Hand-over after the visit, for the design team.

The customer sells household goods online under several labels of its own and wants an entry-level robot vacuum cleaner. Buyers live in flats with hard floors, a few thin rugs and often a pet. Price decides the sale, so this is a cheap product. They plan 100,000 a year over all labels, and each label wants its own colour on top without new tooling.

What it has to do:
- Go under furniture with 90 mm of room, and between chair legs: the body at most 320 mm across. Soft parts may reach further.
- Weigh no more than 1.8 kg.
- Clean for an hour on a charge, with 1,300 Pa of suction, at 0.2 m/s or faster.
- Hold 0.2 litre of dust, and show how full it is.
- Fetch dust from along the skirting, at least 30 mm beyond the body.
- Cross door strips 12 mm high.
- Turn away from furniture at a push of 4 N or less, stay off stairs, and stop its drives when picked up.

It must use the charging dock they already stock: 12 V, two sprung contacts 60 mm apart, 50 mm behind the robot's nose, standing up to 15 mm above the floor, and a 38 kHz homing beacon. Their 12 V adapter, with a 5.5 x 2.1 plug, must fit as well.

It travels as a single parcel and has to survive a 0.8 m drop in its carton. Returns are what hurts them. Most come from hair wound into moving parts, and from worn parts that nobody could change. So the buyer must be able to clear hair, and to change the filter, the battery and whatever sweeps, with one cross-head screwdriver at most.

Household safety is to IEC 60335-2-2, including the test finger wherever the buyer opens it.

Processes and suppliers are open.

## Design

**What the flat and the parcel ask**

I take 1.55 kg as the working mass, which is 15.2 N on the floor. Thin rug resists with perhaps a fifth of that, 3 N. The hard cases are the 12 mm door strip, hair, and a buyer with one screwdriver. At 100,000 a year moulds pay, so most pieces I draw are mouldings with draft, and gears are shared wherever possible.

**A suction port, and no turret**

A driven roller lifts more grit from rugs, but it needs another motor and gearbox, and hair winds round it. I choose a plain port: a mouth 80 mm wide that narrows to a throat of 40 x 9, with a TPE scraper behind it. The price is weak pick-up of grit from rugs.

A scanning turret would map the room. The body is 80 mm high, so even a 15 mm turret breaks the 90 mm limit, and it costs too much here. The robot steers by touch and infrared. A round body, 288 mm wide and 290 long, has no corners to catch on chair legs. The axle lies 21 mm behind its centre, though, so the nose swings out to about 166 mm from the turning point.

**Bin in the middle, fan behind it**

The bin stands between the wheels and lifts out under a lid. A drawer from the rear would take the fan's place and drag sideways over its seals; a bin that drops in presses on them squarely. Below the filter it holds about 0.25 litre (6,600 mm² x 40 mm, less the inlet chimney). It is clear ABS.

The battery lies ahead of the bin, with the main board above it. Two 18650 cells of 3,200 mAh give 7.4 x 3.2 = 23.7 Wh, against a draw of 20 W; with 2,000 mAh they would give 14.8 Wh and last only 0.74 h. A second pair side by side would need 74 mm, and there are 54 between the caster's socket and the bin.

**Air from floor to vent**

Air rises through the chimney, past a silicone flap, through foam and pleats, and down into the fan's eye. The 58.6 mm acetal impeller turns at 18,000 rpm, so its tip runs at 55 m/s. With a pressure coefficient of 0.5 that gives 0.5 x 1.2 x 55² = 1,815 Pa. At 15,000 rpm it would be 1,270 Pa, too little even before the filter's losses. The price is power, which grows with the cube of the speed: 8 x 1.2³ = 14 W for the blower instead of 8. A ring on its shroud runs in a groove of the scroll cover, against leakage.

The air leaves through six floor slots of about 365 mm², close to the throat's 352. Two bars across the eye leave gaps of 6.4 mm, about half the width of a 12 mm test finger; the reach of its tapered tip is to be tested, and if it touches the impeller the eye needs more bars.

The bin's two port gaskets, closed-cell EPDM sponge, cover 640 mm²; at 12 kPa they push up with 8 N. Two pairs of magnets at the lid's far edge hold it down, with an estimated 11 N.

**Wheels that reach down**

With rigid wheels, a robot whose nozzle sits on a door strip would hang there. So each gearcase swings about its motor's axis, 47 mm ahead of the axle. At 15 degrees the wheel drops 47 x sin 15° = 12 mm. The motor sits on the pivot, so its can needs no room to swing.

A tension spring pulls with 7.2 N at 20.5 mm above the pivot, which gives 7.2 x 20.5 / 47 = 3.1 N at the wheel. The robot's weight, about 5 N on each wheel, beats that and holds the case against a rib in its cover.

Three stages of 12 to 48 teeth give 64 to 1, and 75 rpm under load. Rug drag asks for 1.5 N x 0.03 m = 0.045 N m at each wheel; the drive is rated at 0.09 and peaks at 0.45. At the peak, the last mesh carries 0.45 / 0.0168 = 27 N on teeth of module 0.7 and 5 mm width, about 26 MPa with a form factor of 0.3. Moist PA6, the weaker of the two materials, yields at about 40 MPa, and the rated torque gives only 5. The output gear runs in two sintered bronze bushes and drives the wheel by a 6.8 mm hexagon, with a steel screw through it as a core.

A bevel and two pairs of ramps under the floor lift the caster and nozzle onto a strip. The caster is a 14 mm roller that trails by 6 mm.

**Sweeping to the skirting**

Two side brushes turn inward and throw dirt toward the mouth. Their tips run on a 77 mm radius, 39 mm past the rim on the diagonal, but only 17 mm past the body's side (84 + 77 - 144). They use the wheels' pinion and both compound gears, with a 36-tooth output, so those three moulds serve all four gearboxes. TPU arms hold nylon tufts, and a felt washer keeps hair from the bush. Left and right cases need separate moulds, which I accept for a mirrored layout.

**Touch, edges and lifting**

The bumper slides 4 mm on two slotted arms. Their bosses are its stops, and two tabs also stop its ends against the top shell. Each arm pushes a sprung acetal lever off a microswitch, so a blow never lands on the switch. The lever spring has 0.23 N/mm and presses with 1.24 N at rest. At the latest switching point a straight push takes 2 x 1.39 x 23/20 = 3.2 N, plus friction.

Three boards behind blue windows look ahead for obstacles, down for steps, and out for the dock's beacon. When the robot is picked up, each wheel drops and its case presses a microswitch. A wheel that pulls hard can drop too, so the controller counts a lift only while that wheel draws no load current.

**Current and leads**

The dock's contacts meet two nickel-plated brass pads, 60 mm apart and 50 behind the nose. A rocker switch and the charging socket share a plate at the right rear. Each kind of lead has its own plug, so it fits only sockets of its own kind. The rear leads lie in forks beside the bin well, and the wheel leads have slack for the swing.

**Building it and getting at it**

Gearboxes and blower are built apart. The chassis takes the contacts, lenses, caster and nozzle, then the brush drives, wheel modules, blower, bumper skirt, sensors and main board. The finished top comes down and takes five screws from below. The bumper follows, over its skirt, and then the battery and brushes.

Lid, frame, key panel and side keys are separate gloss pieces, so a label changes colour in those moulds alone. The buyer removes one screw for each brush and two for the battery door. The filter lifts out by its grip, and the caster's roller pulls out by hand.

**Against the brief**

- Height and width: met, 80 mm of 90 and 290 mm of 320.
- Mass: met by estimate, 1.55 kg of 1.8.
- One hour: to be tested. On paper a new pack gives 23.7 / 20 = 1.18 h, so it can lose about 15% of its capacity with age before it falls short.
- Suction: to be tested. The estimate at the fan leaves 1,815 - 1,300 = 515 Pa for the losses of filter and passages, which are still to be measured, and so is the motor's temperature. That holds at the nominal 7.4 V; at 6.4 V, near the end of a charge, the fan gives only about 1,815 x (6.4 / 7.4)² = 1,360 Pa, which leaves 60. Air at 10 m/s in the throat already takes that (0.6 x 10²), so the blower needs a motor and driver that hold 18,000 rpm down to 6.4 V.
- Speed: met at the battery's nominal 7.4 V, 0.236 m/s against 0.2; to be tested near the end of a charge, where 6.4 V leaves at most 0.236 x 6.4 / 7.4 = 0.204. Below 0.2, the wheel motors need a faster winding.
- Dust: to be tested. There is room for 0.25 litre, but only about 0.16 of it lies below the flap; if dust chokes the flap before 0.2, the tub must grow. The level shows once the bin is lifted out.
- Reach to the skirting: met on the diagonal, 39 mm; missed straight to the side, 17 mm, so the robot must follow a wall closely. One brush, always kept to the wall, needs a radius of 144 + 30 - 84 = 90 mm; its tips will touch caster, scraper and tyre and pass the other brush by 1 mm (168 - 90 - 77), so whether they catch, or trail too far to reach 30 mm, must be tested.
- Door strip: to be tested. The ramps lift caster and nozzle, but the brush hubs between them hang down to 6 mm, and the tyre meets a 12 mm edge 53 degrees round from its lowest point (cos⁻¹ 18/30), so the lugs must bite: friction alone would need a coefficient of tan 53° = 1.33. If the robot sticks, the hubs need ramps of their own or the tyres deeper grooves.
- Push of 4 N: to be tested. Straight ahead, 3.2 N leaves 0.8 N for friction; pushes on the flank must still be worked out before release.
- Stairs and lifting: to be tested, also on dark floors. Nothing looks down at the rear, so the robot may back up only a little.
- Dock and adapter: the sizes are met, with pads 11.5 mm above the floor that press 15 mm contacts down by 3.5, and a 5.5 x 2.1 socket; homing is to be tested.
- Label colours: met.
- Hair and worn parts: met for brushes, filter, battery, caster roller and scraper, which comes out with the nozzle on two screws. Missed for the drive wheels, which come out only with bumper and top off. Each wheel module must come out downward, on screws from below, and its motor lead needs a plug within reach there; chassis, cover and spring hooks have to be worked out anew for that.
- Parcel drop and IEC 60335-2-2: to be tested.
- Cheap product: not costed; moulds, parts and assembly must be priced first.

**Still open**

The model that follows lacks these, and all hold up its release:
- a blower that keeps its speed to the end of a charge
- the longer brush
- wheel modules that drop out, before any chassis mould is cut.

design.py (build123d, millimetres) builds the pieces and their assembly, and ends with product, the parts list, where each made piece names the folder of its shop programs. Its other words: bodies: what moves as one, the first standing still; joins: how the copies of a body hold; joints: a tree, each at 0 in the pose drawn; stops: copies that meet at the end of a range; couples: gears, screws, belts and cables; followers: pushed along until they touch; rolls: how it runs on the floor; springs: their two ends; cables: drawn only; order: each copy with the way it comes from, and how far; show: about six seconds of the product at work; along: threaded on before the wire is fixed; in_place: wound, tied or threaded where it sits; limbs: a latch, tab or flap that bends as part of its piece; yearly: how many are made in a year; spec: the ratings, loads, sizes and flows of such a product; drives: what moves each axis; tools: tool points with their payload. Part 1 of 4:

FILE: design.py
"""Robot vacuum cleaner with a suction port and two side brushes. The front is toward -y, the robot's left toward +x."""

import functools
import math

from build123d import *


# ---- Moulding
WALL = 1.8
SHELL_WALL = 2.0
RIB = 1.2
DRAFT = 1.0
DEEP_DRAFT = 0.6
SLIDE_DRAFT = 0.7
LEAD_IN = 0.4
PLAY = 0.2
RUN = 0.12  # play of gears on their pins, and of shafts in their bushes
FLOAT = 0.3  # room where the tolerances of several pieces add up
GRIP = 2.6  # undrafted length of a press seat

# ---- Thread-forming screws: pilot, clearance hole and boss
PILOT, CLEAR, BOSS = 2.3, 3.2, 5.6  # 2.9 mm screws
SMALL_PILOT, SMALL_CLEAR, SMALL_BOSS = 1.75, 2.4, 4.4  # 2.2 mm screws
TINY_PILOT = 1.5  # 1.9 mm screws
PILOT_L = 9.5
SHOULDER = 8.0  # across the ribs that a part sits on
FLANGE_HEAD = 9.0  # washer-head screw

# ---- Body
BODY_R = 144.0
RIM_R = 143.5
FLOOR = 12.0  # underside of the chassis
FLOOR_TOP = FLOOR + SHELL_WALL
BELT = 30.0  # seam under the upright band
DECK = 66.5
CEILING = DECK - SHELL_WALL
RIM = 77.5
RIM_INNER_R = 134.5
BEVEL = [(131.0, FLOOR), (135.0, 15.0), (BODY_R, BELT)]
GUTTER = (130.5, 75.3)
DISC_R = 123.0
CROWN = 80.0
DOME_R = 2500.0
SPLIT_Y, SPLIT_ANGLE = 5.0, 33.0  # ends of the rear shell
FRONT_R = 132.0  # inner front wall, 3.5 inside the bumper's flanks
CHIN = [(122.0, FLOOR), (FRONT_R, 17.5)]  # the front half's bevel: it rides up on whatever passes under the bumper
CASE_POSTS = [(54, -110), (-54, -110), (96, 72), (-96, 72), (0, 133)]
POST_BORE, POST_SEAT = 6.4, 50.0
POST_TOP = POST_SEAT + SHELL_WALL
LIP_ARCS = [(25, 17), (70, 40), (138, 17)]  # start and length of the rear locating lips
LIP_R, LIP_TOP = 141.8, 32.5
FLOOR_RIB_AT, FLOOR_RIB_L, FLOOR_RIB_H = (54.5, 54.0), (50.0, 40.0), 6.0  # beside and behind the bin's well
RUNNER_T = 2.0
RUNNERS = {  # ramps that go on from the bevel, and lift caster and nozzle over a 14 mm threshold: x, and the outline in y and z
    18.5: [(-120, FLOOR), (-101, 3), (-95, 3), (-89, FLOOR)],
    39.0: [(-37, FLOOR), (-22.5, 4.5), (-21.3, 4.5), (-21.2, FLOOR)],
}
WIRE_FORKS, WIRE_FORK, WIRE_FORK_Z = [(59, -7), (59, 38)], (7.0, 9.0), 36.5  # they hold the leads to the rear
WIRE_GUARD_AT, WIRE_GUARD_L, WIRE_GUARD_Z = (52, -24), 22.0, 40.0  # keeps the wheel motor's lead from under the bin's well

# ---- Top disc
SEAM_Y, SEAM = -78.2, 0.8  # between key panel and lid frame
LID_R, LID_Y = 109.0, -62.3
LID_GAP, HINGE_GAP = 0.6, 1.4
LEDGE_TOP, LEDGE_ARC, LEDGE_START = 75.6, 110, -32
FINGER_W, FINGER_R, FINGER_FLOOR = 33.0, 115.0, 72.5
NECK_R, NECK_T, NECK_ROOT = 9.7, 3.5, 3.2  # swan necks of the hinge
HINGE_Y, HINGE_Z, HINGE_PIN = LID_Y - NECK_R, 75.0, 3.0
NECKS, NECK_PITCH, NECK_W = 5, 20.0, 16.4
NECK_X = [NECK_PITCH * (k - (NECKS - 1) / 2) for k in range(NECKS)]
CRADLE_X = [x + NECK_PITCH / 2 for x in NECK_X[:-1]]
CRADLE_T, CRADLE_Y = 2.8, (HINGE_Y - 5.2, HINGE_Y + 3.6)
TONGUE_L, TROUGH_FRONT, TROUGH_DRAFT = 12.0, -87.2, 3.0  # each neck runs out into a tongue, the open lid's stop
LID_OPEN = 100
MAGNET_AT, MAGNET_D, MAGNET_H = (42, 90), 8.0, 3.0
MAGNET_Z, MAGNET_GAP = 71.2, 1.5  # the two pairs pull with 11 N, twice what the bin's gaskets ask
KEEL_X, KEEL_T, KEEL_Z, KEEL_RISE = 5.0, 1.1, 67.2, (-48, -38)  # two ribs run back from each neck and hold the bin down
KEEL_ENDS, HAUNCH_L = (58, 100), 55.0  # the middle pair reaches the bin's tail
LID_RIBS_Y, LID_RIB_L, LID_RIB_Z = (-48.3, 10, 55), 150.0, 74.0
LID_RIM_R, LID_RIM_ARC = 104.4, 240
FRAME_SCREWS = [(58, -70), (100, 60), (30, 112.5)]
PANEL_SCREWS = [(66, -88), (-66, -88), (0, -116.5)]
KEY_R, KEY_ANGLE = 101.0, 20.0
POWER_KEY = (21.0, 19.0, 3.5)  # width, depth, corner
SIDE_KEY = (16.0, 14.0, 1.5)
KEY_SEAT, KEY_FLANGE, KEY_TRAVEL = 75.2, 1.2, 0.3
KEY_BOARD = (92.0, 26.0, 1.2)
KEY_BOARD_Y, KEY_BOARD_Z = -97.0, 68.0
KEY_BOARD_SCREW, BOARD_HOLE = (19, -102), 2.7
KEY_LEAD, KEY_LEAD_HOLE = (19, -94), (13.0, 6.0)
KEY_WALL, KEY_STEM, KEY_GUIDE = 1.3, 2.4, 1.7
TACT_SIDE, TACT_BODY, TACT_H = 6.0, 3.4, 4.3

# ---- Bumper
BUMPER_Y = -1.5  # its centre, when out
BUMPER_TRAVEL = 4.0
BUMPER_SWAY = 3.0  # room for its ends to swing, when a push on one flank turns it about the far guide
BUMPER_LIP = (129.5, 75.0)
SKIRT_INNER_R, SKIRT_Z = 135.7, 16.0
SKIRT_BEVEL = [(137.0, SKIRT_Z), (140.0, 20.0), (BODY_R, BELT)]  # two facets
SKIRT_RISE, SKIRT_RISE_Y, SKIRT_HEEL_R = 3.5, -118.0, 10.0  # its lower edge slopes up to the nose, and is rounded at the ends
SKIRT_SCREW_R, SKIRT_SCREW_ANGLES, SKIRT_SEAT = 138.7, (-83, -32, 32, 83), 27.5
WINDOW_ANGLES, WINDOW_Z = (0, 66, -66), 52.5
FRONT_WINDOW_W, SIDE_WINDOW_W, WINDOW_H = 73.0, 64.0, 11.0
PANE_LAP, PANE_T, PANE_PAD = 2.5, 1.5, 0.6
GUIDE_AT, ARM_W, ARM_Z, ARM_T, ARM_END = (37.5, -115), 12.0, 30.3, 2.5, -103.0  # slotted arms
TAB_X, TAB_Y, TAB_W = 124.0, -33.0, 7.0  # tabs that steady its ends and stop a blow on them
LEVER_AT, LEVER_Z, LEVER_T = (54, -99), 31.5, 4.0
LEVER_L, LEVER_W, LEVER_NOSE, LEVER_HUB = 20.0, 3.0, 8.0, 9.0
LEVER_CAM, LEVER_CAM_W, LEVER_SPRING_X = (-28.0, -5.0), 3.6, -23.0  # the cam lies beyond the nose, and moves 1.4 times as far
BUMP_SPRING = dict(wire=0.4, outer=5.0, active_coils=10, free_length=23.5, fitted_length=18.1)

# ---- Microswitch, D2F outline
MICRO_L, MICRO_T, MICRO_H = 12.8, 5.8, 6.5
MICRO_BUTTON_X, MICRO_BUTTON, MICRO_TRAVEL = -2.0, (1.2, 2.9), 0.85  # it switches 0.5 +- 0.3 above its case
MICRO_HOLES, MICRO_HOLE_Z, MICRO_TAGS, MICRO_TAG_L = 6.5, 1.5, 5.08, 3.5
# At rest the sprung lever lies on the switch's case and holds the button in; a bump lifts it off, so no blow reaches the switch
BUMP_SWITCH_AT = (LEVER_AT[0] + LEVER_CAM[0] + MICRO_BUTTON_X, LEVER_AT[1] + LEVER_CAM[1] - MICRO_H)
BUMP_SWITCH_PEG, BUMP_SWITCH_SCREW = ((BUMP_SWITCH_AT[0] + s * MICRO_HOLES / 2, BUMP_SWITCH_AT[1] + MICRO_HOLE_Z) for s in (-1, 1))

# ---- Sensors
SENSOR_R, SENSOR_Z = 123.0, 19.2  # front face and foot of each board
SENSOR_BOARD, SENSOR_HEAD = (22.0, 40.0, 1.2), (36.0, 13.4)  # a T, whose head carries two receivers for the dock's beacon
HOOD_W, HOOD_D, HOOD_WALL, HOOD_DIVIDER = 16.4, 6.0, 1.2, 1.0
EYE_X, EYE_D = 3.7, 4.0
BEACON_X, BEACON_EYE_X = 13.2, 14.4  # each receiver's hole lies outward of it, so that one looks left and one right
SENSOR_LEAD, SENSOR_WIRES, LEAD_PITCH = (5.3, 20.0), (4, 3), 3.6  # two rows of solder holes
LENS_R, LENS_FLANGE, LENS_PLUG = 125.2, (7.5, 6.4, 1.2), (4.4, 3.8, 2.0)
LENS_WEDGE = 15.0  # one prism under each eye: the two beams cross at the floor

# ---- Gears, shared by wheels and brushes
PINION_TEETH, GEAR_TEETH, BRUSH_TEETH = 12, 48, 36
MODULES = (0.5, 0.6, 0.7)
SHIFT, BACKLASH, PRESSURE_ANGLE = 0.3, 0.14, 20.0
PINION_Z, PINION_W = 2.3, 4.0  # heights from the motor's face
FIRST_Z, FIRST_W, FIRST_L = 3.0, 3.0, 8.0
SECOND_Z, SECOND_W, SECOND_L = 6.6, 4.0, 10.0
OUTPUT_Z, OUTPUT_W = 11.2, 5.0
CASE_DEPTH = 17.2
CASE_H = CASE_DEPTH + WALL
CASE_RIM = CASE_DEPTH + 1.0
GEAR_HUB_R, GEAR_ROOM, MOTOR_ROOM, SCREW_ROOM = 5.5, 1.0, 12.7, 3.8
PIN_D, PIN_L, PIN_Z = 2.0, 16.0, (1.0, 2.4)  # feet of the first and the second pin
BUSH_ID, BUSH_OD, BUSH_L, BUSH_Z = 8.0, 11.0, 5.0, 16.6
NOSE_D, NOSE_END = BUSH_OD + 2 * WALL, BUSH_Z + BUSH_L + 1
BUSH_TIGHT = 0.03  # 0.4% of strain at most in its seat; the gear keeps it in
WHEEL_HEX, BRUSH_HEX = 6.8, 6.0
BRUSH_PIN_Z, BRUSH_PIN_SEAT = 1.0, 6.0  # a third pin is the brush gear's inner bearing
SHAFT_D, MOTOR_BOSS, MOTOR_PILOT, MOTOR_PITCH = 2.0, 6.4, 6.5, 17.0  # face of a 370 or 500 motor, with two M3 holes
MOTOR_SEAT, MOTOR_TAPPED = 2.3, 3.0  # on these pads an M3 x 4 goes 1.7 into the can, which allows 2

# ---- Drive wheels
WHEEL_R, WHEEL_W, WHEEL_X, AXLE_Y = 30.0, 16.0, 119.0, 21.0
WHEEL_RIM_R, TREAD_R, LUGS = 25.0, 28.5, 20
GROOVE, TYRE_EDGE = (2.4, 4.4), 1.2  # the groove's width at its root and mouth
SPOKES, CROWNING = 6, 0.1
CASE_X = 89.3  # the motor's face
SWING_L, SWING = 47.0, 15  # the case swings about the motor's axis
PIVOT_Y = AXLE_Y - SWING_L
WHEEL_MOTOR = (24.4, 30.8)  # 370 can
WHEEL_CASE_SCREWS = [(-51, 13.5), (-16, 17.5), (-36, -10.5), (21, 5)]
COLLAR_D, COLLAR_L = 28.4, 6.0
TRUNNION_D, TRUNNION_SEAT, TRUNNION_END = 8.0, 21.2, 25.7
JOURNAL_D, JOURNAL_L, INNER_BUSH_OD = 6.0, 5.6, 8.0
INNER_BUSH_Z = OUTPUT_Z - PLAY - BUSH_L
WHEEL_HEX_Z, WHEEL_HEX_L = 23.2, 7.0
SPRING_BOSS, SPRING_SEAT, SPIGOT_D, SPIGOT_L = (-27, 20.5), 5.8, BOSS, 2.0
SPRING_X, SPRING_Z, SPRING_POST_Y = CASE_X - SPRING_SEAT - SPIGOT_L / 2, WHEEL_R + SPRING_BOSS[1], 56.0
WHEEL_SPRING = dict(wire=0.8, outer=7.4, active_coils=43, free_length=35.2, fitted_length=53.0)  # close-wound, with 2 N of initial tension; lengths without the hooks
SPRING_GUSSET = (14.0, 45.0)  # foot and top
STOP_LUG, STOP_LUG_D, STOP_LUG_L = (-14, 12.5), 7.0, 11.0
LIFT_SWITCH_AT = (81.0, 11.2, 23.45)  # its case lies level with the lug's stop
WELL_X, WELL_STEP_X, WELL_OUT_X = 88.9, 110.8, 129.5  # wheel opening
WELL_FRONT, WELL_STEP_Y, WELL_REAR = -41.4, -12.3, 53.5
COVER_ROOF = [(58, 42), (36, 63.4), (8, 63.4), (-25, 60), (-47, 38)]
COVER_R = 12.0
COVER_NOTCH = (-13.0, 14.3, 55.0)  # from, to, height
COVER_SCREWS = [(81, 27.5), (112, 61.5), (119, -19.5)]

# ---- Side brushes
BRUSH_AT = (84, -66)
BRUSH_POSES = (23, 34)
BRUSH_ARMS, BRUSH_R = 3, 77.0
BRUSH_ARM_D, BRUSH_ARM_R, BRUSH_ARM_Z, BRUSH_DROOP = 5.4, 27.0, 5.5, 14.0
TUFT_ROOT, TUFT_TIP, TUFT_BURIED, TUFT_STRANDS = (2.8, 2.2), (14.0, 1.0), 8.0, 4  # its filaments lie in four strands
TUFT_KNEE = 50.0  # where it lies flat
HUB_D, HUB_Z, HUB_TOP, HUB_SEAT = 10.5, 7.8, 14.3, 10.3
HUB_DOME, HUB_DOME_Z, HUB_SCREW_Z = 7.8, 6.0, 8.8  # the screw's head is sunk in a dome, which slides over sills
SPIDER_D, SPIDER_TOP = 17.0, 12.8
FELT = (14.4, 8.2, 1.0)
BRUSH_FACE = 38.0  # the motor's face
BRUSH_MOTOR = (32.0, 19.5)  # flat 500 can
BRUSH_FOLD = (80, -35)  # directions from gear to gear
BRUSH_CASE_SCREWS = [(-30.5, 12), (17.5, 4)]
BRUSH_EARS = [(-32, -18.5), (-20, 37.5)]
BRUSH_POSTS = [(BRUSH_AT[0] + x, BRUSH_AT[1] - y) for x, y in BRUSH_EARS]
BRUSH_RECESS = (17.0, 13.0, 17.0)  # mouth radius, roof radius, roof height

# ---- Caster
CASTER_Y, TRAIL = -100.0, 6.0
ROLLER_D, ROLLER_W = 14.0, 12.0
FORK_D, FORK_RIM, FORK_HUB, FORK_TOP = 28.0, 12.0, 17.0, 21.0
SOCKET_D, SOCKET_ROOF, SOCKET_TOP = 31.0, 22.0, 32.0
STEM_D, STEM_HEAD, STEM_TOP = 4.0, (7.0, 1.5), 35.0
CLIP_GROOVE, CLIP_T = 3.2, 0.6  # DIN 6799
CHEEK_T, CHEEK_FOOT = 2.6, 4.2
PRONG_W, PRONG_L, PRONG_SLIT, PRONG_BARB = 1.6, 8.5, 1.0, 0.35  # the axle snaps in behind a prong of each cheek, and pulls out for cleaning

# ---- Battery and contacts
PACK, PACK_X = (70.0, 37.0, 19.0), 6.3  # two 18650 cells; the plug has its own end of the bay
BAY_Y, BAY, BAY_ROOF = -58.5, (84.0, 38.4), 34.0
DOOR, DOOR_SCREW_X, DOOR_RIB = (88.0, 42.0), 46.0, (20.0, 0.8)
BAY_WINDOW, BAY_STOP, BAY_STOP_Z = (10.0, 14.0), 5.0, 22.0  # the header hangs through the roof, and two ribs keep the pack off it
CONTACT_AT, CONTACT_W, CONTACT_T, CONTACT_BEND = (30, -95), 12.0, 0.5, 0.5
CONTACT_TABS, CONTACT_FOLD = [(1, 0, 4.0), (-1, 3.7, 2.2), (-1, -3.7, 2.2)], 2.5  # side, place and width of the tabs that are folded over
SPADE_W, SPADE_L, SPADE_R = 2.8, 7.5, 0.8  # DIN 46244 tab, 2.8 x 0.5
RECEPTACLE, RECEPTACLE_BARREL = (3.8, 1.6, 6.3), (2.2, 5.0)
PLATE_ANGLE, PLATE_R, PLATE_Z = -143.0, 137.5, 43.5
PLATE, BEZEL = (42.0, 33.0, 2.0), (35.4, 26.6, 5.0)
ROCKER_X, ROCKER_HOLE = -7.5, (12.9, 19.2)  # cut-out of a KCD1 rocker
JACK_X, JACK_HOLE = 9.0, 8.1  # 5.5 x 2.1 panel socket, M8 x 1

# ---- Air path
THROAT_Y, THROAT, NOZZLE_COLLAR = -6.5, (40.0, 9.0), 1.3
NOZZLE_T, NOZZLE_Y, NOZZLE_W, NOZZLE_SCREW = 2.4, (-21.0, 9.0), 92.0, (60, 2)
MOUTH_W, MOUTH_Z, MOUTH_LIP = 80.0, 4.5, 7.5
SCRAPER_Y, SCRAPER_L, SCRAPER_T, SCRAPER_HEAD, SCRAPER_Z = 4.6, 80.0, 1.2, (4.0, 1.0), 0.6
BIN_WALL, BIN_Z, SHELF_Z, BIN_TOP = 1.6, 16.0, 56.0, 70.0
BIN_X, BIN_Y, BIN_CORNER, BIN_LEDGE, BIN_TAIL_R = 48.0, (-30.0, 46.0), 6.0, 4.0, 18.0
BIN_PLAY, BIN_LIFT, BIN_FOOT = 0.5, 70.0, 3.0  # the chamfer of its foot leads it into the well
GRIP_X, GRIP_Y = 74.0, (-2.0, 28.0)  # finger room beside the bin
CHIMNEY_TOP = 44.0
FLAP_T, FLAP_PEG, FLAP_PEG_D, FLAP_HOLE, FLAP_OPEN = 0.5, (13, -17.5), 3.2, 3.3, 55
FLAP_HEAD, FLAP_SEAT = (5.6, 1.5), 12.0  # the heads of the two pegs, once they are heat-staked, and the ribs under them
FILTER_H, FILTER_WALL, FILTER_BAR, FILTER_LEDGE = 8.0, 1.5, 2.5, 3.0
FILTER_TAB, FILTER_FIN = (16.0, 14.0), 3.4  # a grip over the bin's tail; the filter goes in one way only
PREFILTER_T, PLEAT_PITCH = 2.0, 4.0
LATCH_Y, LATCH_Z, LATCH_W, LATCH_WINDOW = 13.0, 59.5, 17.0, 9.0  # two loops of the cover snap over ribs of the bin
LATCH_T, LATCH_BAR, LATCH_LIP, LATCH_OPEN = 1.4, 2.4, 4.5, 5
CATCH, CATCH_RIBS, CATCH_PITCH = 0.95, 3, 3.0
COVER_RIBS, COVER_LIFT = [(12, -30, 90), (46, -24, 42)], 20.0  # x, from and to
# All seals and gaskets are soft closed-cell EPDM sponge (ASTM D1056 2A0), about 12 kPa when squeezed by a third
SEAL_T, SEAL_GAP, SEAL_W = 1.5, 1.0, 3.2
GASKET_T, GASKET_GAP, GASKET_W = 3.0, 2.0, 3.2  # the two at its ports push the bin up with 8 N
GASKET_LAND = NOZZLE_COLLAR + PLAY  # from each port's edge to its gasket
FAN_Y, FAN_FACE, FAN_MOTOR, FAN_PITCH = 86.0, 37.4, (28.0, 20.0), 16.0
EYE, EYE_BARS, FAN_SCREW_HOLE = 22.0, 7.8, 2.2
SCROLL_R, SCROLL_STEP, SCROLL_H, SCROLL_TURN = 32.0, 2.0, 13.8, -30
DUCT_L, DUCT_SIDE, DUCT_PORT = 71.0, 22.0, 20.0  # the scroll's outlet runs on to a port in its floor, over the left vent's shaft
SCROLL_EARS = [(38, -26), (-44, -18), (28, 38)]
IMPELLER_D, IMPELLER_Z, IMPELLER_T, BLADE_H, BLADES = 58.6, 4.0, 1.2, 6.4, 7
BLADE_LINE = [(12.5, 0), (20.5, 36), (28.5, 60)]  # radius and angle along a backward blade; it turns clockwise from above
EYE_RING, EYE_RING_H, EYE_RING_GAP = (12.6, 13.6), 2.2, 0.4  # a ring of the shroud runs in a groove of the cover, against leakage
GROMMET_D, GROMMET_NECK, GROMMET_LIP = 11.0, 8.2, 2.0
VENT_AT, VENT_SLOT, VENT_PITCH, VENTS = (67, 82), (2.6, 24.0), 5.0, 6
EXHAUST_FOAM = (32.0, 29.0, 5.0)  # open-cell: the blower's air leaves through the left one, and the right one airs the body

# ---- Main board
BOARD, BOARD_Y, BOARD_Z = (88.0, 75.0, 1.6), -76.5, 40.0
BOARD_TOP = BOARD_Z + BOARD[2]
BOARD_SCREWS = [(21, -47.5), (10.5, -109)]
BOARD_REST = (33, -75)
BATTERY_PLUG_AT = (-33.5, BAY_Y)  # JST VH, under the board: its plug goes straight up, in the open bay
BUZZER_AT, SOUND_AT, SOUND_SLOT, SOUND_PITCH = (17.5, -87.5), (19.5, -84.7), (14.0, 1.8), 3.0  # under the board, over two slots in the floor
PLUG_TYPES = {  # JST: pitch, length beyond the end pins, depth, and height when mated
    "ZH": (1.5, 3.0, 3.5, 5.6), "PH": (2.0, 4.0, 4.5, 8.0), "XH": (2.5, 5.0, 5.8, 9.8), "VH": (3.96, 3.9, 8.5, 16.5),
}
VH_HOLE, VH_PINS_Y = 1.7, 0.55  # its pins stand off the header's middle
PLUGS = {  # series, ways, place, turn; each kind of lead has a plug of its own
    "left wheel": ("XH", 2, (40, -55), 90),
    "right wheel": ("XH", 2, (-40, -55), 270),
    "left lift": ("ZH", 3, (40.5, -64), 90),
    "right lift": ("ZH", 3, (-40.5, -64), 270),
    "left brush": ("PH", 2, (40, -90), 90),
    "right brush": ("PH", 2, (-40, -90), 270),
    "left bump": ("ZH", 2, (40.5, -98), 90),
    "right bump": ("ZH", 2, (-40.5, -98), 270),
    "blower": ("VH", 2, (37.5, -45), 0),
    "dock": ("PH", 3, (-22, -109), 0),
    "keys": ("PH", 4, (24, -104), 0),
    "front sensor": ("ZH", 7, (0, -102), 0),
    "left sensor": ("ZH", 7, (40.5, -77), 90),
    "right sensor": ("ZH", 7, (-40.5, -77), 270),
    "switch plate": ("VH", 4, (-34, -45), 0),
}

SUPPLY_WIRE, POWER_WIRE, SIGNAL_WIRE = 1.8, 1.3, 0.9  # 20, 24 and 28 AWG

HANDS = {"left": 1, "right": -1}


# ======== Points and outlines


def tan(angle):
    return math.tan(math.radians(angle))


def polar(r, angle, about=(0, 0)):
    return about[0] + r * math.cos(math.radians(angle)), about[1] + r * math.sin(math.radians(angle))


def bearing(a, b):
    return math.degrees(math.atan2(b[1] - a[1], b[0] - a[0]))


def both(*points):
    """Each point, and its twin on the robot's right."""
    return [(hand * x, y) for x, y in points for hand in (1, -1)]


def parallel(points, distance):
    """The polyline that runs at a distance to the left of this one."""
    normals = [Vector(a[1] - b[1], b[0] - a[0]).normalized() for a, b in zip(points, points[1:])]
    shifts = [(m + n) * (distance / (1 + m.dot(n))) for m, n in zip(normals[:1] + normals, normals + normals[-1:])]
    return [(p[0] + s.X, p[1] + s.Y, *p[2:]) for p, s in zip(points, shifts)]


def outline(points):
    """A polygon; a third number in a point rounds that corner."""
    with BuildSketch() as sketch:
        Polygon(*[p[:2] for p in points], align=None)
        for x, y, radius in (p for p in points if len(p) > 2):
            fillet(sketch.vertices().sort_by_distance((x, y, 0))[0], radius)
    return sketch.face()


def rect(w, d, at=(0, 0), r=0):
    with BuildSketch() as sketch:
        with Locations(at):
            RectangleRounded(w, d, r) if r else Rectangle(w, d)
    return sketch.face()


def span(x0, x1, y0, y1, r=0):
    return rect(abs(x1 - x0), abs(y1 - y0), ((x0 + x1) / 2, (y0 + y1) / 2), r)


def stadium(length, width, at=(0, 0), angle=0):
    with BuildSketch() as sketch:
        with Locations(at):
            SlotOverall(length, width, rotation=angle)
    return sketch.face()


def hexagon(across):
    return outline([polar(across / math.sqrt(3), 60 * k) for k in range(6)])


def belt(circles, grow=0):
    """The outline of a band drawn tight round circles (x, y, radius)."""
    reach = [max(circles, key=lambda c: Vector(c[:2]).dot(Vector(polar(1, a))) + c[2]) for a in range(360)]
    ring = [c for c, before in zip(reach, reach[-1:] + reach) if c != before]
    leave = [bearing(a, b) - math.degrees(math.acos((a[2] - b[2]) / math.dist(a[:2], b[:2]))) for a, b in zip(ring, ring[1:] + ring[:1])]
    with BuildSketch() as sketch:
        with BuildLine():
            for c, after, come, go in zip(ring, ring[1:] + ring[:1], leave[-1:] + leave, leave):
                CenterArc(c[:2], c[2] + grow, come, (go - come) % 360)
                Line(polar(c[2] + grow, go, c), polar(after[2] + grow, go, after))
        make_face()
    return sketch.face()


# ======== Drafted solids


def tapered(face, z0, z1, draft=DRAFT):
    """The face, laid at z0 and extruded to z1; it narrows by the draft on the way."""
    with BuildPart() as part:
        with BuildSketch():
            add(face)
        extrude(amount=abs(z1 - z0), taper=draft)
    return Pos(0, 0, z0) * (part.solid() if z1 > z0 else part.solid().mirror(Plane.XY))


def cone(at, d, z0, z1, draft=DEEP_DRAFT):
    """A round core or post of diameter d at its tip z1, wider at its root z0."""
    return Pos(*at) * turned([(0, z0), (d / 2 + abs(z1 - z0) * tan(draft), z0), (d / 2, z1), (0, z1)])


def block(at, w, d, z0, z1, r=0, draft=DEEP_DRAFT):
    """A rib or pad of w by d at its tip z1, wider at its root z0."""
    grow = abs(z1 - z0) * tan(draft)
    return tapered(rect(w + 2 * grow, d + 2 * grow, at, r and r + grow), z0, z1, draft)


def box(x0, x1, y0, y1, z0, z1):
    return tapered(span(x0, x1, y0, y1), z0, z1, 0)


def turned(points, arc=360, start=0):
    """A profile (radius, height) revolved about z."""
    with BuildPart() as part:
        with BuildSketch(Plane.XZ.rotated((0, 0, start))):
            add(outline(points))
        revolve(axis=Axis.Z, revolution_arc=arc)
    return part.solid()


def along_x(face, x0, x1):
    """A profile (y, z) drawn along x."""
    return Plane.YZ * tapered(face, x0, x1, 0)


def bore(at, d, mouth, end, lead_in=LEAD_IN, draft=DEEP_DRAFT):
    """A cored hole of diameter d at its mouth, with a lead-in chamfer."""
    way = math.copysign(1, end - mouth)
    r = d / 2
    return Pos(*at) * turned([(0, mouth), (r + lead_in, mouth), (r, mouth + way * lead_in), (r - abs(end - mouth) * tan(draft), end), (0, end)])


def press_seat(at, d, mouth, end):
    """A cored hole that is straight where it grips, at its floor, and widens toward its mouth."""
    way, r = math.copysign(1, end - mouth), d / 2
    grip = end - way * GRIP
    return Pos(*at) * turned([
        (0, mouth), (r + PLAY + LEAD_IN, mouth), (r + PLAY, mouth + way * LEAD_IN), (r + PLAY - 0.05, grip - way * LEAD_IN), (r, grip), (r, end), (0, end),
    ])


def peg(at, d, z0, z1, lead_in=LEAD_IN, draft=0):
    """A pin of diameter d at its root, with a chamfered tip."""
    way, tip = math.copysign(1, z1 - z0), d / 2 - abs(z1 - z0) * tan(draft)
    return Pos(*at) * turned([(0, z0), (d / 2, z0), (tip, z1 - way * lead_in), (tip - lead_in, z1), (0, z1)])


def post(at, z0, seat, top, d=BOSS, across=SHOULDER):
    """A boss with four ribs, on which a part sits while the boss's tip locates it."""
    return [cone(at, d, z0, top), block(at, across, RIB, z0, seat), block(at, RIB, across, z0, seat)]


def cradle(width, thick, z0, seat, top, grip=2.0, wall=1.5):
    """Two slotted posts that take the ends of a plate."""
    posts = [block((hand * (width + wall - grip) / 2, 0), grip + wall, thick + 2 * wall, z0, top) for hand in (1, -1)]
    return [p - block((0, 0), width + 0.1, thick + 0.1, top + 1, seat) for p in posts]


def at_height(z, points):
    return Locations(*[(*at, z) for at in points])


def cut(shapes):
    add(shapes, mode=Mode.SUBTRACT)


def keep(shape):
    add(shape, mode=Mode.INTERSECT)


def twins(shapes):
    """Solids of the robot's left, and their mirror images."""
    return [*shapes, *(s.mirror(Plane.YZ) for s in shapes)]


def facing(angle, r, z=0):
    """An upright plane on the rim, at an angle from the front toward the left: x along the rim, y up, z outward."""
    return Plane((*polar(r, angle - 90), z), x_dir=(*polar(1, angle), 0), z_dir=(*polar(1, angle - 90), 0))


def on_rim(angle, r):
    return Rot(0, 0, angle) * Pos(0, -r, 0)


# ======== Outer forms: each gives the solid that lies an inset inside the skin


def behind_split(inset=0.0):
    """What lies behind the slanted ends of the rear shell."""
    y = lambda x: SPLIT_Y - (BODY_R - x) * tan(SPLIT_ANGLE) + inset / math.cos(math.radians(SPLIT_ANGLE))
    return outline([(-160, y(160)), (-100, y(100)), (100, y(100)), (160, y(160)), (160, 160), (-160, 160)])


def before_split():
    """What lies ahead of the bumper's slanted ends, about its own centre."""
    y = lambda x: (x - BODY_R) * tan(SPLIT_ANGLE)
    return outline([(-160, y(160)), (-160, -160), (160, -160), (160, y(160)), (100, y(100)), (-100, y(100))])


def front_wall(inset, z):
    return cone((0, 0), 2 * (FRONT_R - inset - abs(z - BELT) * tan(DEEP_DRAFT)), BELT, z)


def dome_height(at):
    return CROWN - (at[0] ** 2 + at[1] ** 2) / (2 * DOME_R)


def dome(inset=0.0):
    sag = lambda r: CROWN - DOME_R + math.sqrt((DOME_R - inset) ** 2 - r * r)
    with BuildPart() as part:
        with BuildSketch(Plane.XZ):
            with BuildLine():
                ThreePointArc(*[(r, sag(r)) for r in (0, BODY_R / 2, BODY_R)])
                Polyline((BODY_R, sag(BODY_R)), (BODY_R, BELT), (0, BELT), (0, sag(0)))
            make_face()
        revolve(axis=Axis.Z)
    return part.part


def wheel_well(grow=0.0):
    r, g = 1.5 + grow, grow
    return outline([
        (WELL_X - g, WELL_FRONT - g, r), (WELL_STEP_X + g, WELL_FRONT - g, r), (WELL_STEP_X + g, WELL_STEP_Y - g, 3 - g),
        (WELL_OUT_X + g, WELL_STEP_Y - g, r), (WELL_OUT_X + g, WELL_REAR + g, r + 2.5), (WELL_X - g, WELL_REAR + g, r),
    ])


def dish(bevel, inset=0.0):
    """A flat floor and a bevel round it, which runs on past its last point."""
    (r0, z0), (r1, z1) = bevel[-2:]
    path = parallel([(0, bevel[0][1]), *bevel[:-1], (2 * r1 - r0, 2 * z1 - z0)], inset)
    return turned([*path, (path[-1][0], DECK), (0, DECK)])


def door_outline(grow=0.0):
    corners = both(*[(DOOR[0] / 2 - 4, way * (DOOR[1] / 2 - 4)) for way in (1, -1)])
    return belt([*[(*at, 4) for at in corners], *[(*at, 5) for at in both((DOOR_SCREW_X, 0))]], grow)


@functools.cache
def chassis_form(inset=0.0):
    """All that lies above the chassis's underside: the dish and the room over it, less the hollows that open downward."""
    mouth, roof, height = BRUSH_RECESS
    recess = parallel([(0, height), (roof, height), (2 * mouth - roof, 2 * FLOOR - height)], inset)
    with BuildPart() as part:
        add(dish(CHIN, inset) & front_wall(inset, FLOOR - 1))
        add(dish(BEVEL, inset) & tapered(behind_split(inset), BELT, FLOOR - 1, DEEP_DRAFT))
        add(cone((0, 0), 4 * BODY_R, BELT, 2 * RIM, 0))
        cut(tapered(rect(BAY[0] + 2 * inset, BAY[1] + 2 * inset, (0, BAY_Y), 2 + inset), FLOOR - 1, BAY_ROOF + inset))
        cut(Pos(0, BAY_Y) * tapered(door_outline(inset), FLOOR - 1, FLOOR_TOP + inset))
        cut(cone((0, CASTER_Y), SOCKET_D + 2 * inset, FLOOR - 1, SOCKET_ROOF + inset, DRAFT))
        cut([Pos(*at) * turned([*recess, (0, recess[-1][1])]) for at in both(BRUSH_AT)])
        cut(twins([tapered(wheel_well(inset + PLAY), FLOOR - 1, BELT, DEEP_DRAFT)]))
        cut([cone(at, POST_BORE + 2 * inset, FLOOR - 1, POST_SEAT + inset) for at in CASE_POSTS])
    return part.part


def pivot_seats():
    """Half-round seats of the gearcase's collar and trunnion, in chassis and wheel cover."""
    seats = ((COLLAR_D + PLAY, WELL_X - 4, WELL_X + 1), (TRUNNION_D + PLAY, WELL_STEP_X - 1, CASE_X + TRUNNION_END + 0.6))
    return [Plane.YZ * cone((PIVOT_Y, WHEEL_R), d, x0, x1, 0) for d, x0, x1 in seats]


def lens_places():
    """Under each cliff eye; x points away from the other eye."""
    return [on_rim(a, LENS_R) * Rot(0, 0, turn) * Pos(EYE_X, 0) for a in WINDOW_ANGLES for turn in (0, 180)]


def cliff_windows():
    return [place * block((0, 0), LENS_PLUG[0] + 0.1, LENS_PLUG[1] + 0.1, SENSOR_Z, FLOOR - 1) for place in lens_places()]


def throat(grow=0.0):
    return rect(THROAT[0] + 2 * grow, THROAT[1] + 2 * grow, (0, THROAT_Y), 3 + grow)


def bin_tub(grow=0.0):
    return span(-BIN_X - grow, BIN_X + grow, BIN_Y[0] - grow, BIN_Y[1] + grow, BIN_CORNER + grow)


def bin_tray(grow=0.0):
    """The bin's upper part, whose tail lies over the blower's eye."""
    corners = both(*[(BIN_X - BIN_CORNER, y) for y in (BIN_Y[0] + BIN_CORNER, BIN_Y[1] - BIN_CORNER)])
    return belt([*[(x, y, BIN_CORNER + BIN_LEDGE) for x, y in corners], (0, FAN_Y, BIN_TAIL_R)], grow)


def hinge_trough(grow=0.0):
    """The tongues of the lid's hinge swing in it, and their tips land on its rear wall."""
    outer, half = NECK_R + NECK_T, NECKS * NECK_PITCH / 2 - 0.6 + grow
    sweep = math.hypot(outer, TONGUE_L) + 0.5 + grow
    rear = HINGE_Y + outer + (DECK + 1 - HINGE_Z + TONGUE_L) * tan(TROUGH_DRAFT)
    walls = tapered(span(-half, half, TROUGH_FRONT - grow, rear + grow), DECK + 1, HINGE_Z - sweep - 1, TROUGH_DRAFT)
    return walls & along_x(disc(2 * sweep, (HINGE_Y, HINGE_Z)), -BODY_R, BODY_R)


def cradle_notches():
    """Room for the hinge's cradles in the front wall of the lid frame."""
    return [block((x, SEAM_Y + 1), CRADLE_T + 2 * FLOAT, 4, DECK - 1, HINGE_Z + 1.5, draft=2) for x in CRADLE_X]


def shell_form(inset=0.0):
    """All that lies below the top shell's skin: rear wall, rim, gutter, deck and front wall, less the hollows that open upward."""
    skin = [(BODY_R + 0.02, BELT - 2), (RIM_R, RIM, 0.8), (RIM_INNER_R, RIM, 2), (*GUTTER, 3), (DISC_R + 0.4, 76.9), (DISC_R + PLAY, DECK), (0, DECK)]
    path, grow = parallel(skin, inset), BIN_PLAY + 0.9 * inset
    with BuildPart() as part:
        add(turned([*path, (0, path[0][1])]))
        keep(tapered(behind_split(inset), BELT, RIM + 1, DEEP_DRAFT))
        add(front_wall(inset, DECK - inset))
        add(cone((0, 0), 4 * BODY_R, BELT, -RIM, 0))
        cut(tapered(bin_tray(grow), BIN_TOP, SHELF_Z - PLAY - 0.9 * inset))
        cut(tapered(span(-GRIP_X - grow, GRIP_X + grow, GRIP_Y[0] - grow, GRIP_Y[1] + grow, 8 + grow), BIN_TOP, SHELF_Z - PLAY - 0.9 * inset))
        cut(tapered(bin_tub(grow), SHELF_Z, BIN_Z - 0.9 * inset))
        cut(hinge_trough(0.9 * inset))
    return part.part


def shell_notches():
    """Openings in the foot of the top shell's wall: sensors, the bumper's arms and tabs, the wheel covers, the switch plate."""
    over = ARM_Z + ARM_T + PLAY + FLOAT
    sensors = [on_rim(a, FRONT_R - 3) * block((0, 0), SENSOR_HEAD[0] + 2, 11, BELT - 1, SENSOR_Z + SENSOR_BOARD[1] + 1) for a in WINDOW_ANGLES]
    arms = [block((x, -math.sqrt(FRONT_R**2 - x**2)), ARM_W + 2, 13, BELT - 1, over, draft=2) for x, _ in both(GUIDE_AT)]
    front, stop = TAB_Y - TAB_W / 2 - BUMPER_SWAY, TAB_Y + TAB_W / 2 + BUMPER_TRAVEL
    tabs = [block(at, 14, stop - front, BELT - 1, over, draft=2) for at in both((TAB_X + 3, (front + stop) / 2))]
    side, front = WELL_OUT_X + WALL + 0.5, WELL_STEP_Y - WALL - 0.8
    covers = [block(at, 8, SPLIT_Y - front, BELT - 1, CEILING - 1) for at in both((side - 4, (front + SPLIT_Y) / 2))]
    plate = on_rim(PLATE_ANGLE, BODY_R - 1) * block((0, 0), BEZEL[0] + 2 * PLAY, 8, BELT - 1, PLATE_Z + BEZEL[1] / 2 + PLAY)
    return [*sensors, *arms, *tabs, *covers, plate]


def disc_cap(inset, y0, y1):
    """The part of the domed top disc between two lines across it."""
    with BuildPart() as part:
        add(cone((0, 0), 2 * (DISC_R - inset - (CROWN - DECK) * tan(DRAFT)), DECK, CROWN, DRAFT))
        keep(tapered(span(-BODY_R, BODY_R, y0 + inset, y1 - inset), DECK, CROWN + 1))
        keep(dome(inset))
    return part.part


def lid_opening(floor):
    with BuildPart() as part:
        add(cone((0, 0), 2 * (LID_R + LID_GAP) - 0.2, CROWN + 1, floor, DRAFT))
        keep(box(-BODY_R, BODY_R, LID_Y - HINGE_GAP, BODY_R, DECK, CROWN + 2))
    return part.part


def finger_recess(grow=0.0):
    with BuildSketch() as plan:
        Circle(FINGER_R + grow)
        add(span(-FINGER_W / 2 - grow, FINGER_W / 2 + grow, LID_R - 8, BODY_R), mode=Mode.INTERSECT)
        fillet(plan.vertices().group_by(Axis.Y)[-1], 3 + grow)
    return tapered(plan.face(), CROWN, FINGER_FLOOR - grow, 2)


def key_places():
    return {name: polar(KEY_R, angle - 90) for name, angle in (("power", 0), ("start", KEY_ANGLE), ("dock", -KEY_ANGLE))}


def skirt_screws():
    return [polar(SKIRT_SCREW_R, a - 90) for a in SKIRT_SCREW_ANGLES]


def bumper_form(inset=0.0):
    """A full ring of the bumper's section, filled to the axis."""
    skin = [(BODY_R + 0.02, BELT - 2), (RIM_R, RIM, 0.8), (RIM_INNER_R, RIM, 2), (2 * BUMPER_LIP[0] - RIM_INNER_R, 2 * BUMPER_LIP[1] - RIM)]
    path = parallel(skin, inset)
    return turned([*path, (0, path[-1][1]), (0, path[0][1])])


def window_slot(angle, reach=2.0):
    """The core that a slide pushes through the bumper's wall, from the front or from the side."""
    way = 90 * round(angle / 90)
    half = math.degrees(math.asin((SIDE_WINDOW_W if angle else FRONT_WINDOW_W) / 2 / BODY_R))
    (depth, u0), (_, u1) = sorted(polar(BODY_R, angle - way + s * half) for s in (1, -1))
    grow = 2 * (reach + (BODY_R - depth) / 2) * tan(SLIDE_DRAFT)
    slot = stadium(abs(u1 - u0) + grow, WINDOW_H + grow, ((u0 + u1) / 2, 0))
    return facing(way, 0, WINDOW_Z) * tapered(slot, BODY_R + reach, depth - 6, SLIDE_DRAFT)

# ======== Body


def make_chassis():
    root = FLOOR + 1
    ear_seat = BRUSH_FACE - CASE_RIM
    grommet_seat = FAN_FACE - GROMMET_LIP
    fan_posts = [(x, FAN_Y + y) for x, y in SCROLL_EARS]
    spring_x = LEVER_AT[0] + LEVER_SPRING_X
    spring_y = BAY_Y - BAY[1] / 2 - SHELL_WALL - 1.5
    switch_seat = LEVER_Z - MICRO_T / 2
    # Bosses that take a screw from above: places, root, shoulder, top
    posts = [
        (both(*COVER_SCREWS), root, BELT, BELT + WALL - FLOAT),
        (both(*BRUSH_POSTS), root, ear_seat, ear_seat + WALL - FLOAT),
        (both(GUIDE_AT), root, ARM_Z - PLAY, ARM_Z + ARM_T + PLAY),
        (both(LEVER_AT), root, LEVER_Z - LEVER_T / 2 - 0.1, LEVER_Z + LEVER_T / 2 + 0.1),
        (fan_posts, root, grommet_seat, FAN_FACE + WALL + GROMMET_LIP),
    ]
    # Everything that stands on the floor
    with BuildPart() as inside:
        for places, z0, seat, top in posts:
            add([s for at in places for s in post(at, z0, seat, top)])
        add([s for at in both((SPRING_X, SPRING_POST_Y)) for s in post(at, root, SPRING_Z - SPIGOT_L / 2, SPRING_Z + SPIGOT_L / 2, SPIGOT_D)])
        # Gussets of the spring posts, and ties from the bumper's guides to the front wall
        foot, top = SPRING_GUSSET
        gusset = outline([(SPRING_POST_Y, root), (SPRING_POST_Y, top), (SPRING_POST_Y - SHOULDER / 2, top), (SPRING_POST_Y - SHOULDER / 2 - foot, root)])
        add(twins([block((SPRING_X, SPRING_POST_Y - foot), RIB + 0.2, 2 * foot, root, top + 1) & along_x(gusset, 0, BODY_R)]))
        add([block(at, RIB + 0.2, 14, root, BELT - 0.5) for at in both((GUIDE_AT[0], GUIDE_AT[1] - 8.5))])
        # Main board
        add([cone(at, BOSS, SOCKET_ROOF + 1, BOARD_Z) for at in both(BOARD_SCREWS[1])])
        add([cone(at, BOSS, BAY_ROOF + 1, BOARD_Z) for at in both(BOARD_SCREWS[0])])
        add([cone(at, 3, BAY_ROOF + 1, BOARD_Z) for at in both(BOARD_REST)])
        # Bosses for the screws of door and nozzle, and the caster's bearing
        add([cone(at, BOSS, FLOOR_TOP + 1, FLOOR_TOP + PILOT_L + 1.5) for at in both((DOOR_SCREW_X, BAY_Y))])
        add([cone(at, BOSS, root, FLOOR + PILOT_L + 1.5) for at in both(NOZZLE_SCREW)])
        add(cone((0, CASTER_Y), 2 * STEM_D, SOCKET_ROOF + 1, SOCKET_TOP))
        # Sensor cradles, lens seats, and the light barrier between the two lenses
        thick = SENSOR_BOARD[2] + HOOD_WALL
        add([on_rim(a, SENSOR_R) * s for a in WINDOW_ANGLES for s in cradle(SENSOR_BOARD[0], thick, root, SENSOR_Z, BOARD_Z)])
        add([on_rim(a, LENS_R) * block((0, 0), SENSOR_BOARD[0] - 2, LENS_FLANGE[1] + 1, root, SENSOR_Z - LENS_FLANGE[2]) for a in WINDOW_ANGLES])
        add([on_rim(a, LENS_R) * block((0, 0), HOOD_DIVIDER, LENS_FLANGE[1], SENSOR_Z - 2, SENSOR_Z) for a in WINDOW_ANGLES])
        # Cradles of the switch plate and the lift switches
        add([on_rim(PLATE_ANGLE, PLATE_R - PLATE[2] / 2) * s for s in cradle(PLATE[0], PLATE[2], root, PLATE_Z - PLATE[1] / 2, PLATE_Z)])
        add([on_rim(PLATE_ANGLE, PLATE_R - PLATE[2]) * block(at, RIB, 7, root, PLATE_Z - 0.5) for at in both((PLATE[0] / 2, 4.5))])
        x, y, z = LIFT_SWITCH_AT
        tag_room = block((0, 0), MICRO_L - 0.4, 2.6, z + 1, z - MICRO_TAG_L - 1.5)
        add(twins([Pos(x, y) * Rot(0, 0, 90) * (s - tag_room) for s in cradle(MICRO_L, MICRO_T, root, z, z + MICRO_H - 1, RIB)]))
        # Pedestals of the bump switches, and nests of the lever springs
        add([block(at, MICRO_L - 2, 2.2, root, switch_seat) for at in both((BUMP_SWITCH_AT[0], BUMP_SWITCH_PEG[1]))])
        add([cone(at, SMALL_BOSS, root, switch_seat) for at in both(BUMP_SWITCH_SCREW)])
        add([peg(at, 1.9, switch_seat, switch_seat + 3) for at in both(BUMP_SWITCH_PEG)])
        nest = BUMP_SPRING["outer"] / 2 + 0.1
        add([block(at, RIB, 5, root, LEVER_Z + 1.5) for at in both(*[(spring_x + s * (nest + RIB / 2), spring_y) for s in (1, -1)])])
        add([block(at, RIB, 5, root, LEVER_Z - nest) for at in both((spring_x, spring_y))])
        # The exhaust shaft over the left vent, a fence round the right one's foam, and the lips that locate the top shell
        w, d, _ = EXHAUST_FOAM
        for at, wall, top in zip(both(VENT_AT), (WALL, RIB), (FAN_FACE - GASKET_GAP, FLOOR_TOP + 3)):
            add(block(at, w + 2 * wall, d + 2 * wall, root, top, 2 + wall) - block(at, w, d, top + 1, root - 1, 2))
        lip = [(LIP_R - 1.6, BELT - 5), (LIP_R, BELT - 5), (LIP_R, LIP_TOP - LEAD_IN), (LIP_R - LEAD_IN, LIP_TOP), (LIP_R - 1.4, LIP_TOP)]
        add([turned(lip, arc, start) for start, arc in LIP_ARCS])
        # Stiffening ribs of the floor
        (x, y), (across, along), top = FLOOR_RIB_AT, FLOOR_RIB_L, FLOOR_TOP + FLOOR_RIB_H
        add(twins([block((x, y - FLOOR_RIB_H - along / 2), RIB, along, root, top), block((across / 2, y), across, RIB, root, top)]))
        # Forks for the leads of blower and switch plate, and guards beside the wheel motors
        (w, h), z = WIRE_FORK, WIRE_FORK_Z
        add([block(at, w + 2 * SHELL_WALL, RIB, root, z + h) - block(at, w, w, z + h + 1, z) for at in both(*WIRE_FORKS)])
        add([block(at, RIB, WIRE_GUARD_L, root, WIRE_GUARD_Z) for at in both(WIRE_GUARD_AT)])
        keep(chassis_form(SHELL_WALL / 2))
    with BuildPart() as part:
        add(chassis_form())
        cut(chassis_form(SHELL_WALL))
        add(inside.part)
        add(cone((0, CASTER_Y), 2 * STEM_D, SOCKET_ROOF + 1, FORK_TOP + 0.1))
        stop_x = PACK_X - PACK[0] / 2 - FLOAT - RIB / 2
        add([block((stop_x, BAY_Y + way * (BAY[1] / 2 + 1 - BAY_STOP / 2)), RIB, BAY_STOP, BAY_ROOF + 1, BAY_STOP_Z) for way in (1, -1)])
        for x, ramp in RUNNERS.items():
            side = outline([*ramp, (ramp[-1][0], root), (ramp[0][0], root)])
            add(twins([block((x, 0), RUNNER_T - PLAY, 2 * BODY_R, root + 1, 0) & along_x(side, 0, BODY_R)]))
        # Pilot holes
        cut([bore(at, PILOT, top, max(top - 11, FLOOR_TOP - 0.6)) for places, _, _, top in posts for at in places])
        cut([bore(at, PILOT, SPRING_Z + SPIGOT_L / 2, SPRING_Z - PILOT_L) for at in both((SPRING_X, SPRING_POST_Y))])
        cut([bore(at, TINY_PILOT, switch_seat, switch_seat - 6, 0.2) for at in both(BUMP_SWITCH_SCREW)])
        cut([bore(at, SMALL_PILOT, BOARD_Z, BAY_ROOF + 0.5) for at in both(*BOARD_SCREWS)])
        cut([bore(at, PILOT, FLOOR_TOP, FLOOR_TOP + PILOT_L) for at in both((DOOR_SCREW_X, BAY_Y))])
        cut([bore(at, PILOT, FLOOR, FLOOR + PILOT_L) for at in both(NOZZLE_SCREW)])
        # Holes for the case screws, the brush drives and the caster; seats of the wheel modules; cliff windows
        with at_height(POST_SEAT, CASE_POSTS):
            Hole(CLEAR / 2, SHELL_WALL + 1)
        with at_height(BRUSH_RECESS[2], both(BRUSH_AT)):
            Hole(NOSE_D / 2 + PLAY, SHELL_WALL + 1)
        cut(bore((0, CASTER_Y), STEM_D + PLAY, FORK_TOP + 0.1, SOCKET_TOP, draft=0))
        cut([*twins(pivot_seats()), *cliff_windows()])
        # Throat, exhaust vents, sound slots and slots for the contacts' tabs
        with BuildSketch(Plane.XY.offset(FLOOR)):
            add(throat(NOZZLE_COLLAR + 0.1))
            with Locations(*both(VENT_AT)), GridLocations(VENT_PITCH, 0, VENTS, 1):
                SlotOverall(VENT_SLOT[1], VENT_SLOT[0], rotation=90)
            with Locations(SOUND_AT), GridLocations(0, SOUND_PITCH, 1, 2):
                SlotOverall(*SOUND_SLOT)
            for side, x, width in CONTACT_TABS[:2]:
                with Locations(*both((CONTACT_AT[0], CONTACT_AT[1] + side * (CONTACT_W + 0.6) / 2))):
                    Rectangle(2 * x + width + 0.3, 1.6)
        extrude(amount=SHELL_WALL + 1, mode=Mode.SUBTRACT)
        # Window for the battery's header
        with BuildSketch(Plane.XY.offset(BOARD_Z)):
            with Locations(BATTERY_PLUG_AT):
                RectangleRounded(*BAY_WINDOW, 1)
        extrude(amount=BAY_ROOF - BOARD_Z - 1, mode=Mode.SUBTRACT)
    return part.part


def make_top_shell():
    slot = stadium(8, HINGE_PIN + PLAY, (HINGE_Y, HINGE_Z + 4 - (HINGE_PIN + PLAY) / 2), 90)
    with BuildPart() as part:
        add(shell_form())
        cut(shell_form(SHELL_WALL))
        cut(shell_notches())
        # Bosses for the case screws and the key board, rests under its keys, and the ribs that hold the sensors down
        add([cone(at, BOSS, CEILING + 1 if math.hypot(*at) < DISC_R else GUTTER[1] - 0.5, POST_TOP) for at in CASE_POSTS])
        add([cone(at, SMALL_BOSS + 1, CEILING, KEY_BOARD_Z) + cone(at, SMALL_BOSS + 1, CEILING, CEILING - 3) for at in both(KEY_BOARD_SCREW)])
        add([cone(at, 3, DECK - 1, KEY_BOARD_Z) for at in key_places().values()])
        add([on_rim(a, SENSOR_R + 1) * block((0, 0), RIB, 6, CEILING + 1, SENSOR_Z + SENSOR_BOARD[1] + FLOAT) for a in WINDOW_ANGLES])
        # Ledge under the lid's edge, partitions and cradles of its hinge, and cups of the magnets
        ledge = [(LID_R - 0.9, DECK - 1), (LID_R + 1.1, DECK - 1), (LID_R + 0.9, LEDGE_TOP), (LID_R - 0.7, LEDGE_TOP)]
        add(twins([turned(ledge, LEDGE_ARC, LEDGE_START)]))
        add([block((x, HINGE_Y), CRADLE_T + PLAY, 2 * NECK_PITCH, POST_SEAT, DECK - PLAY) & hinge_trough(WALL / 2) for x in CRADLE_X])
        add([block((x, sum(CRADLE_Y) / 2), CRADLE_T, CRADLE_Y[1] - CRADLE_Y[0], DECK - 1, HINGE_Z + 1.2) - along_x(slot, -BODY_R, BODY_R) for x in CRADLE_X])
        add([cone(at, MAGNET_D + 3, DECK - 1, MAGNET_Z) for at in both(MAGNET_AT)])
        cut([bore(at, MAGNET_D + PLAY, MAGNET_Z, MAGNET_Z - MAGNET_H, draft=0) for at in both(MAGNET_AT)])
        cut([cone(at, MAGNET_D - 2, MAGNET_Z, DECK, 0) for at in both(MAGNET_AT)])
        # Screw holes, and openings for the keys' lead and the two gaskets
        cut([bore(at, PILOT, POST_TOP, CEILING) for at in CASE_POSTS])
        cut([bore(at, SMALL_PILOT, KEY_BOARD_Z, KEY_BOARD_Z - 6.3) for at in both(KEY_BOARD_SCREW)])
        with at_height(DECK, both(*FRAME_SCREWS) + PANEL_SCREWS):
            Hole(SMALL_CLEAR / 2, SHELL_WALL + 1)
        with at_height(SHELF_Z, [(0, FAN_Y)]):
            Hole(EYE / 2 + GASKET_LAND + GASKET_W + 1, 2 * SHELL_WALL)
        with BuildSketch(Plane.XY.offset(DECK)):
            with Locations(KEY_LEAD):
                RectangleRounded(*KEY_LEAD_HOLE, 2)
        with BuildSketch(Plane.XY.offset(BIN_Z)):
            add(throat(GASKET_LAND + GASKET_W + 1))
        extrude(amount=SHELL_WALL + 1, both=True, mode=Mode.SUBTRACT)
    return part.part


def make_lid_frame():
    with BuildPart() as part:
        add(disc_cap(0, SEAM_Y + SEAM / 2, BODY_R))
        cut(disc_cap(WALL, SEAM_Y + SEAM / 2, BODY_R))
        add(finger_recess(WALL) & dome(WALL / 2))
        add([cone(at, SMALL_BOSS, CROWN, DECK) & dome(WALL / 2) for at in both(*FRAME_SCREWS)])
        # Relief over the struts of the open lid
        edge, half = LID_Y - HINGE_GAP, NECKS * NECK_PITCH / 2
        under = dome_height((0, edge)) - WALL
        cut(along_x(outline([(HINGE_Y, under - 2), (edge + 1, under - 2), (edge + 1, under + 0.5), (edge - 1, under + 0.3), (HINGE_Y, under - 1)]), -half, half) & dome(WALL / 2 + 0.1))
        # Pads that keep the hinge's pins in their cradles
        add([block((x, HINGE_Y), CRADLE_T, HINGE_PIN, CROWN, HINGE_Z + HINGE_PIN / 2 + FLOAT) & dome(WALL / 2) for x in CRADLE_X])
        cut([lid_opening(FINGER_FLOOR - WALL - 1), finger_recess(), *cradle_notches()])
        cut([bore(at, SMALL_PILOT, DECK, dome_height(at) - WALL) for at in both(*FRAME_SCREWS)])
    return part.part


def make_key_panel():
    keys = [(at, *(POWER_KEY if name == "power" else SIDE_KEY)) for name, at in key_places().items()]
    with BuildPart() as part:
        add(disc_cap(0, -BODY_R, SEAM_Y - SEAM / 2))
        cut(disc_cap(WALL, -BODY_R, SEAM_Y - SEAM / 2))
        add([block(at, w + 2 * KEY_GUIDE, d + 2 * KEY_GUIDE, CROWN, KEY_SEAT, r + KEY_GUIDE) & dome(WALL / 2) for at, w, d, r in keys])
        add([cone(at, SMALL_BOSS, CROWN, DECK) & dome(WALL / 2) for at in PANEL_SCREWS])
        with BuildSketch(Plane.XY.offset(DECK)):
            for at, w, d, r in keys:
                with Locations(at):
                    RectangleRounded(w + 2 * PLAY, d + 2 * PLAY, r + PLAY)
        extrude(amount=CROWN - DECK, mode=Mode.SUBTRACT)
        cut([bore(at, SMALL_PILOT, DECK, dome_height(at) - WALL) for at in PANEL_SCREWS])
    return part.part


def key(size, at):
    """A hollow cap, flush with the dome. Its stem stands on the switch; its flange floats under the panel, so that it can't hold the switch in."""
    w, d, r = size
    top = Pos(0, -at[1], -at[0] ** 2 / (2 * DOME_R))
    foot = KEY_SEAT - FLOAT - KEY_FLANGE
    with BuildPart() as part:
        with BuildSketch(Plane.XY.offset(foot)):
            RectangleRounded(w + 2 * KEY_FLANGE, d + 2 * KEY_FLANGE, r + KEY_FLANGE)
        extrude(amount=KEY_FLANGE)
        add(tapered(rect(w, d, r=r), foot + KEY_FLANGE, CROWN, DEEP_DRAFT) & top * dome())
        cut(tapered(rect(w - 2 * KEY_WALL, d - 2 * KEY_WALL, r=max(r - KEY_WALL, 0.5)), foot, CROWN) & top * dome(KEY_WALL))
        add(cone((0, 0), KEY_STEM, dome_height(at) - KEY_WALL + 0.2, KEY_BOARD_Z + KEY_BOARD[2] + TACT_H))
    return part.part


def make_power_key():
    return key(POWER_KEY, key_places()["power"])


def make_side_key():
    return key(SIDE_KEY, key_places()["start"])


def swan_neck(radius):
    """What lies inside a hinge neck's curve at that radius: an arc round the pins, which runs out straight into the tongue."""
    root = polar(radius, -LID_OPEN)
    far = polar(2 * TONGUE_L, -LID_OPEN - 90, root)
    with BuildSketch() as side:
        with BuildLine():
            CenterArc((0, 0), radius, -LID_OPEN, LID_OPEN)
            Polyline((radius, 0), (radius, radius), (far[0], radius), far, root)
        make_face()
    return Pos(0, HINGE_Y, HINGE_Z) * along_x(side.face(), -NECK_W, NECK_W)


def neck_blank():
    tip_y, tip_z = polar(TONGUE_L, -LID_OPEN - 90, polar(NECK_R + NECK_T, -LID_OPEN, (HINGE_Y, HINGE_Z)))
    top = CROWN - SHELL_WALL
    return tapered(span(-NECK_W / 2, NECK_W / 2, tip_y - (top - tip_z) * tan(DEEP_DRAFT), LID_Y + NECK_ROOT), top, DECK - 6, DEEP_DRAFT)
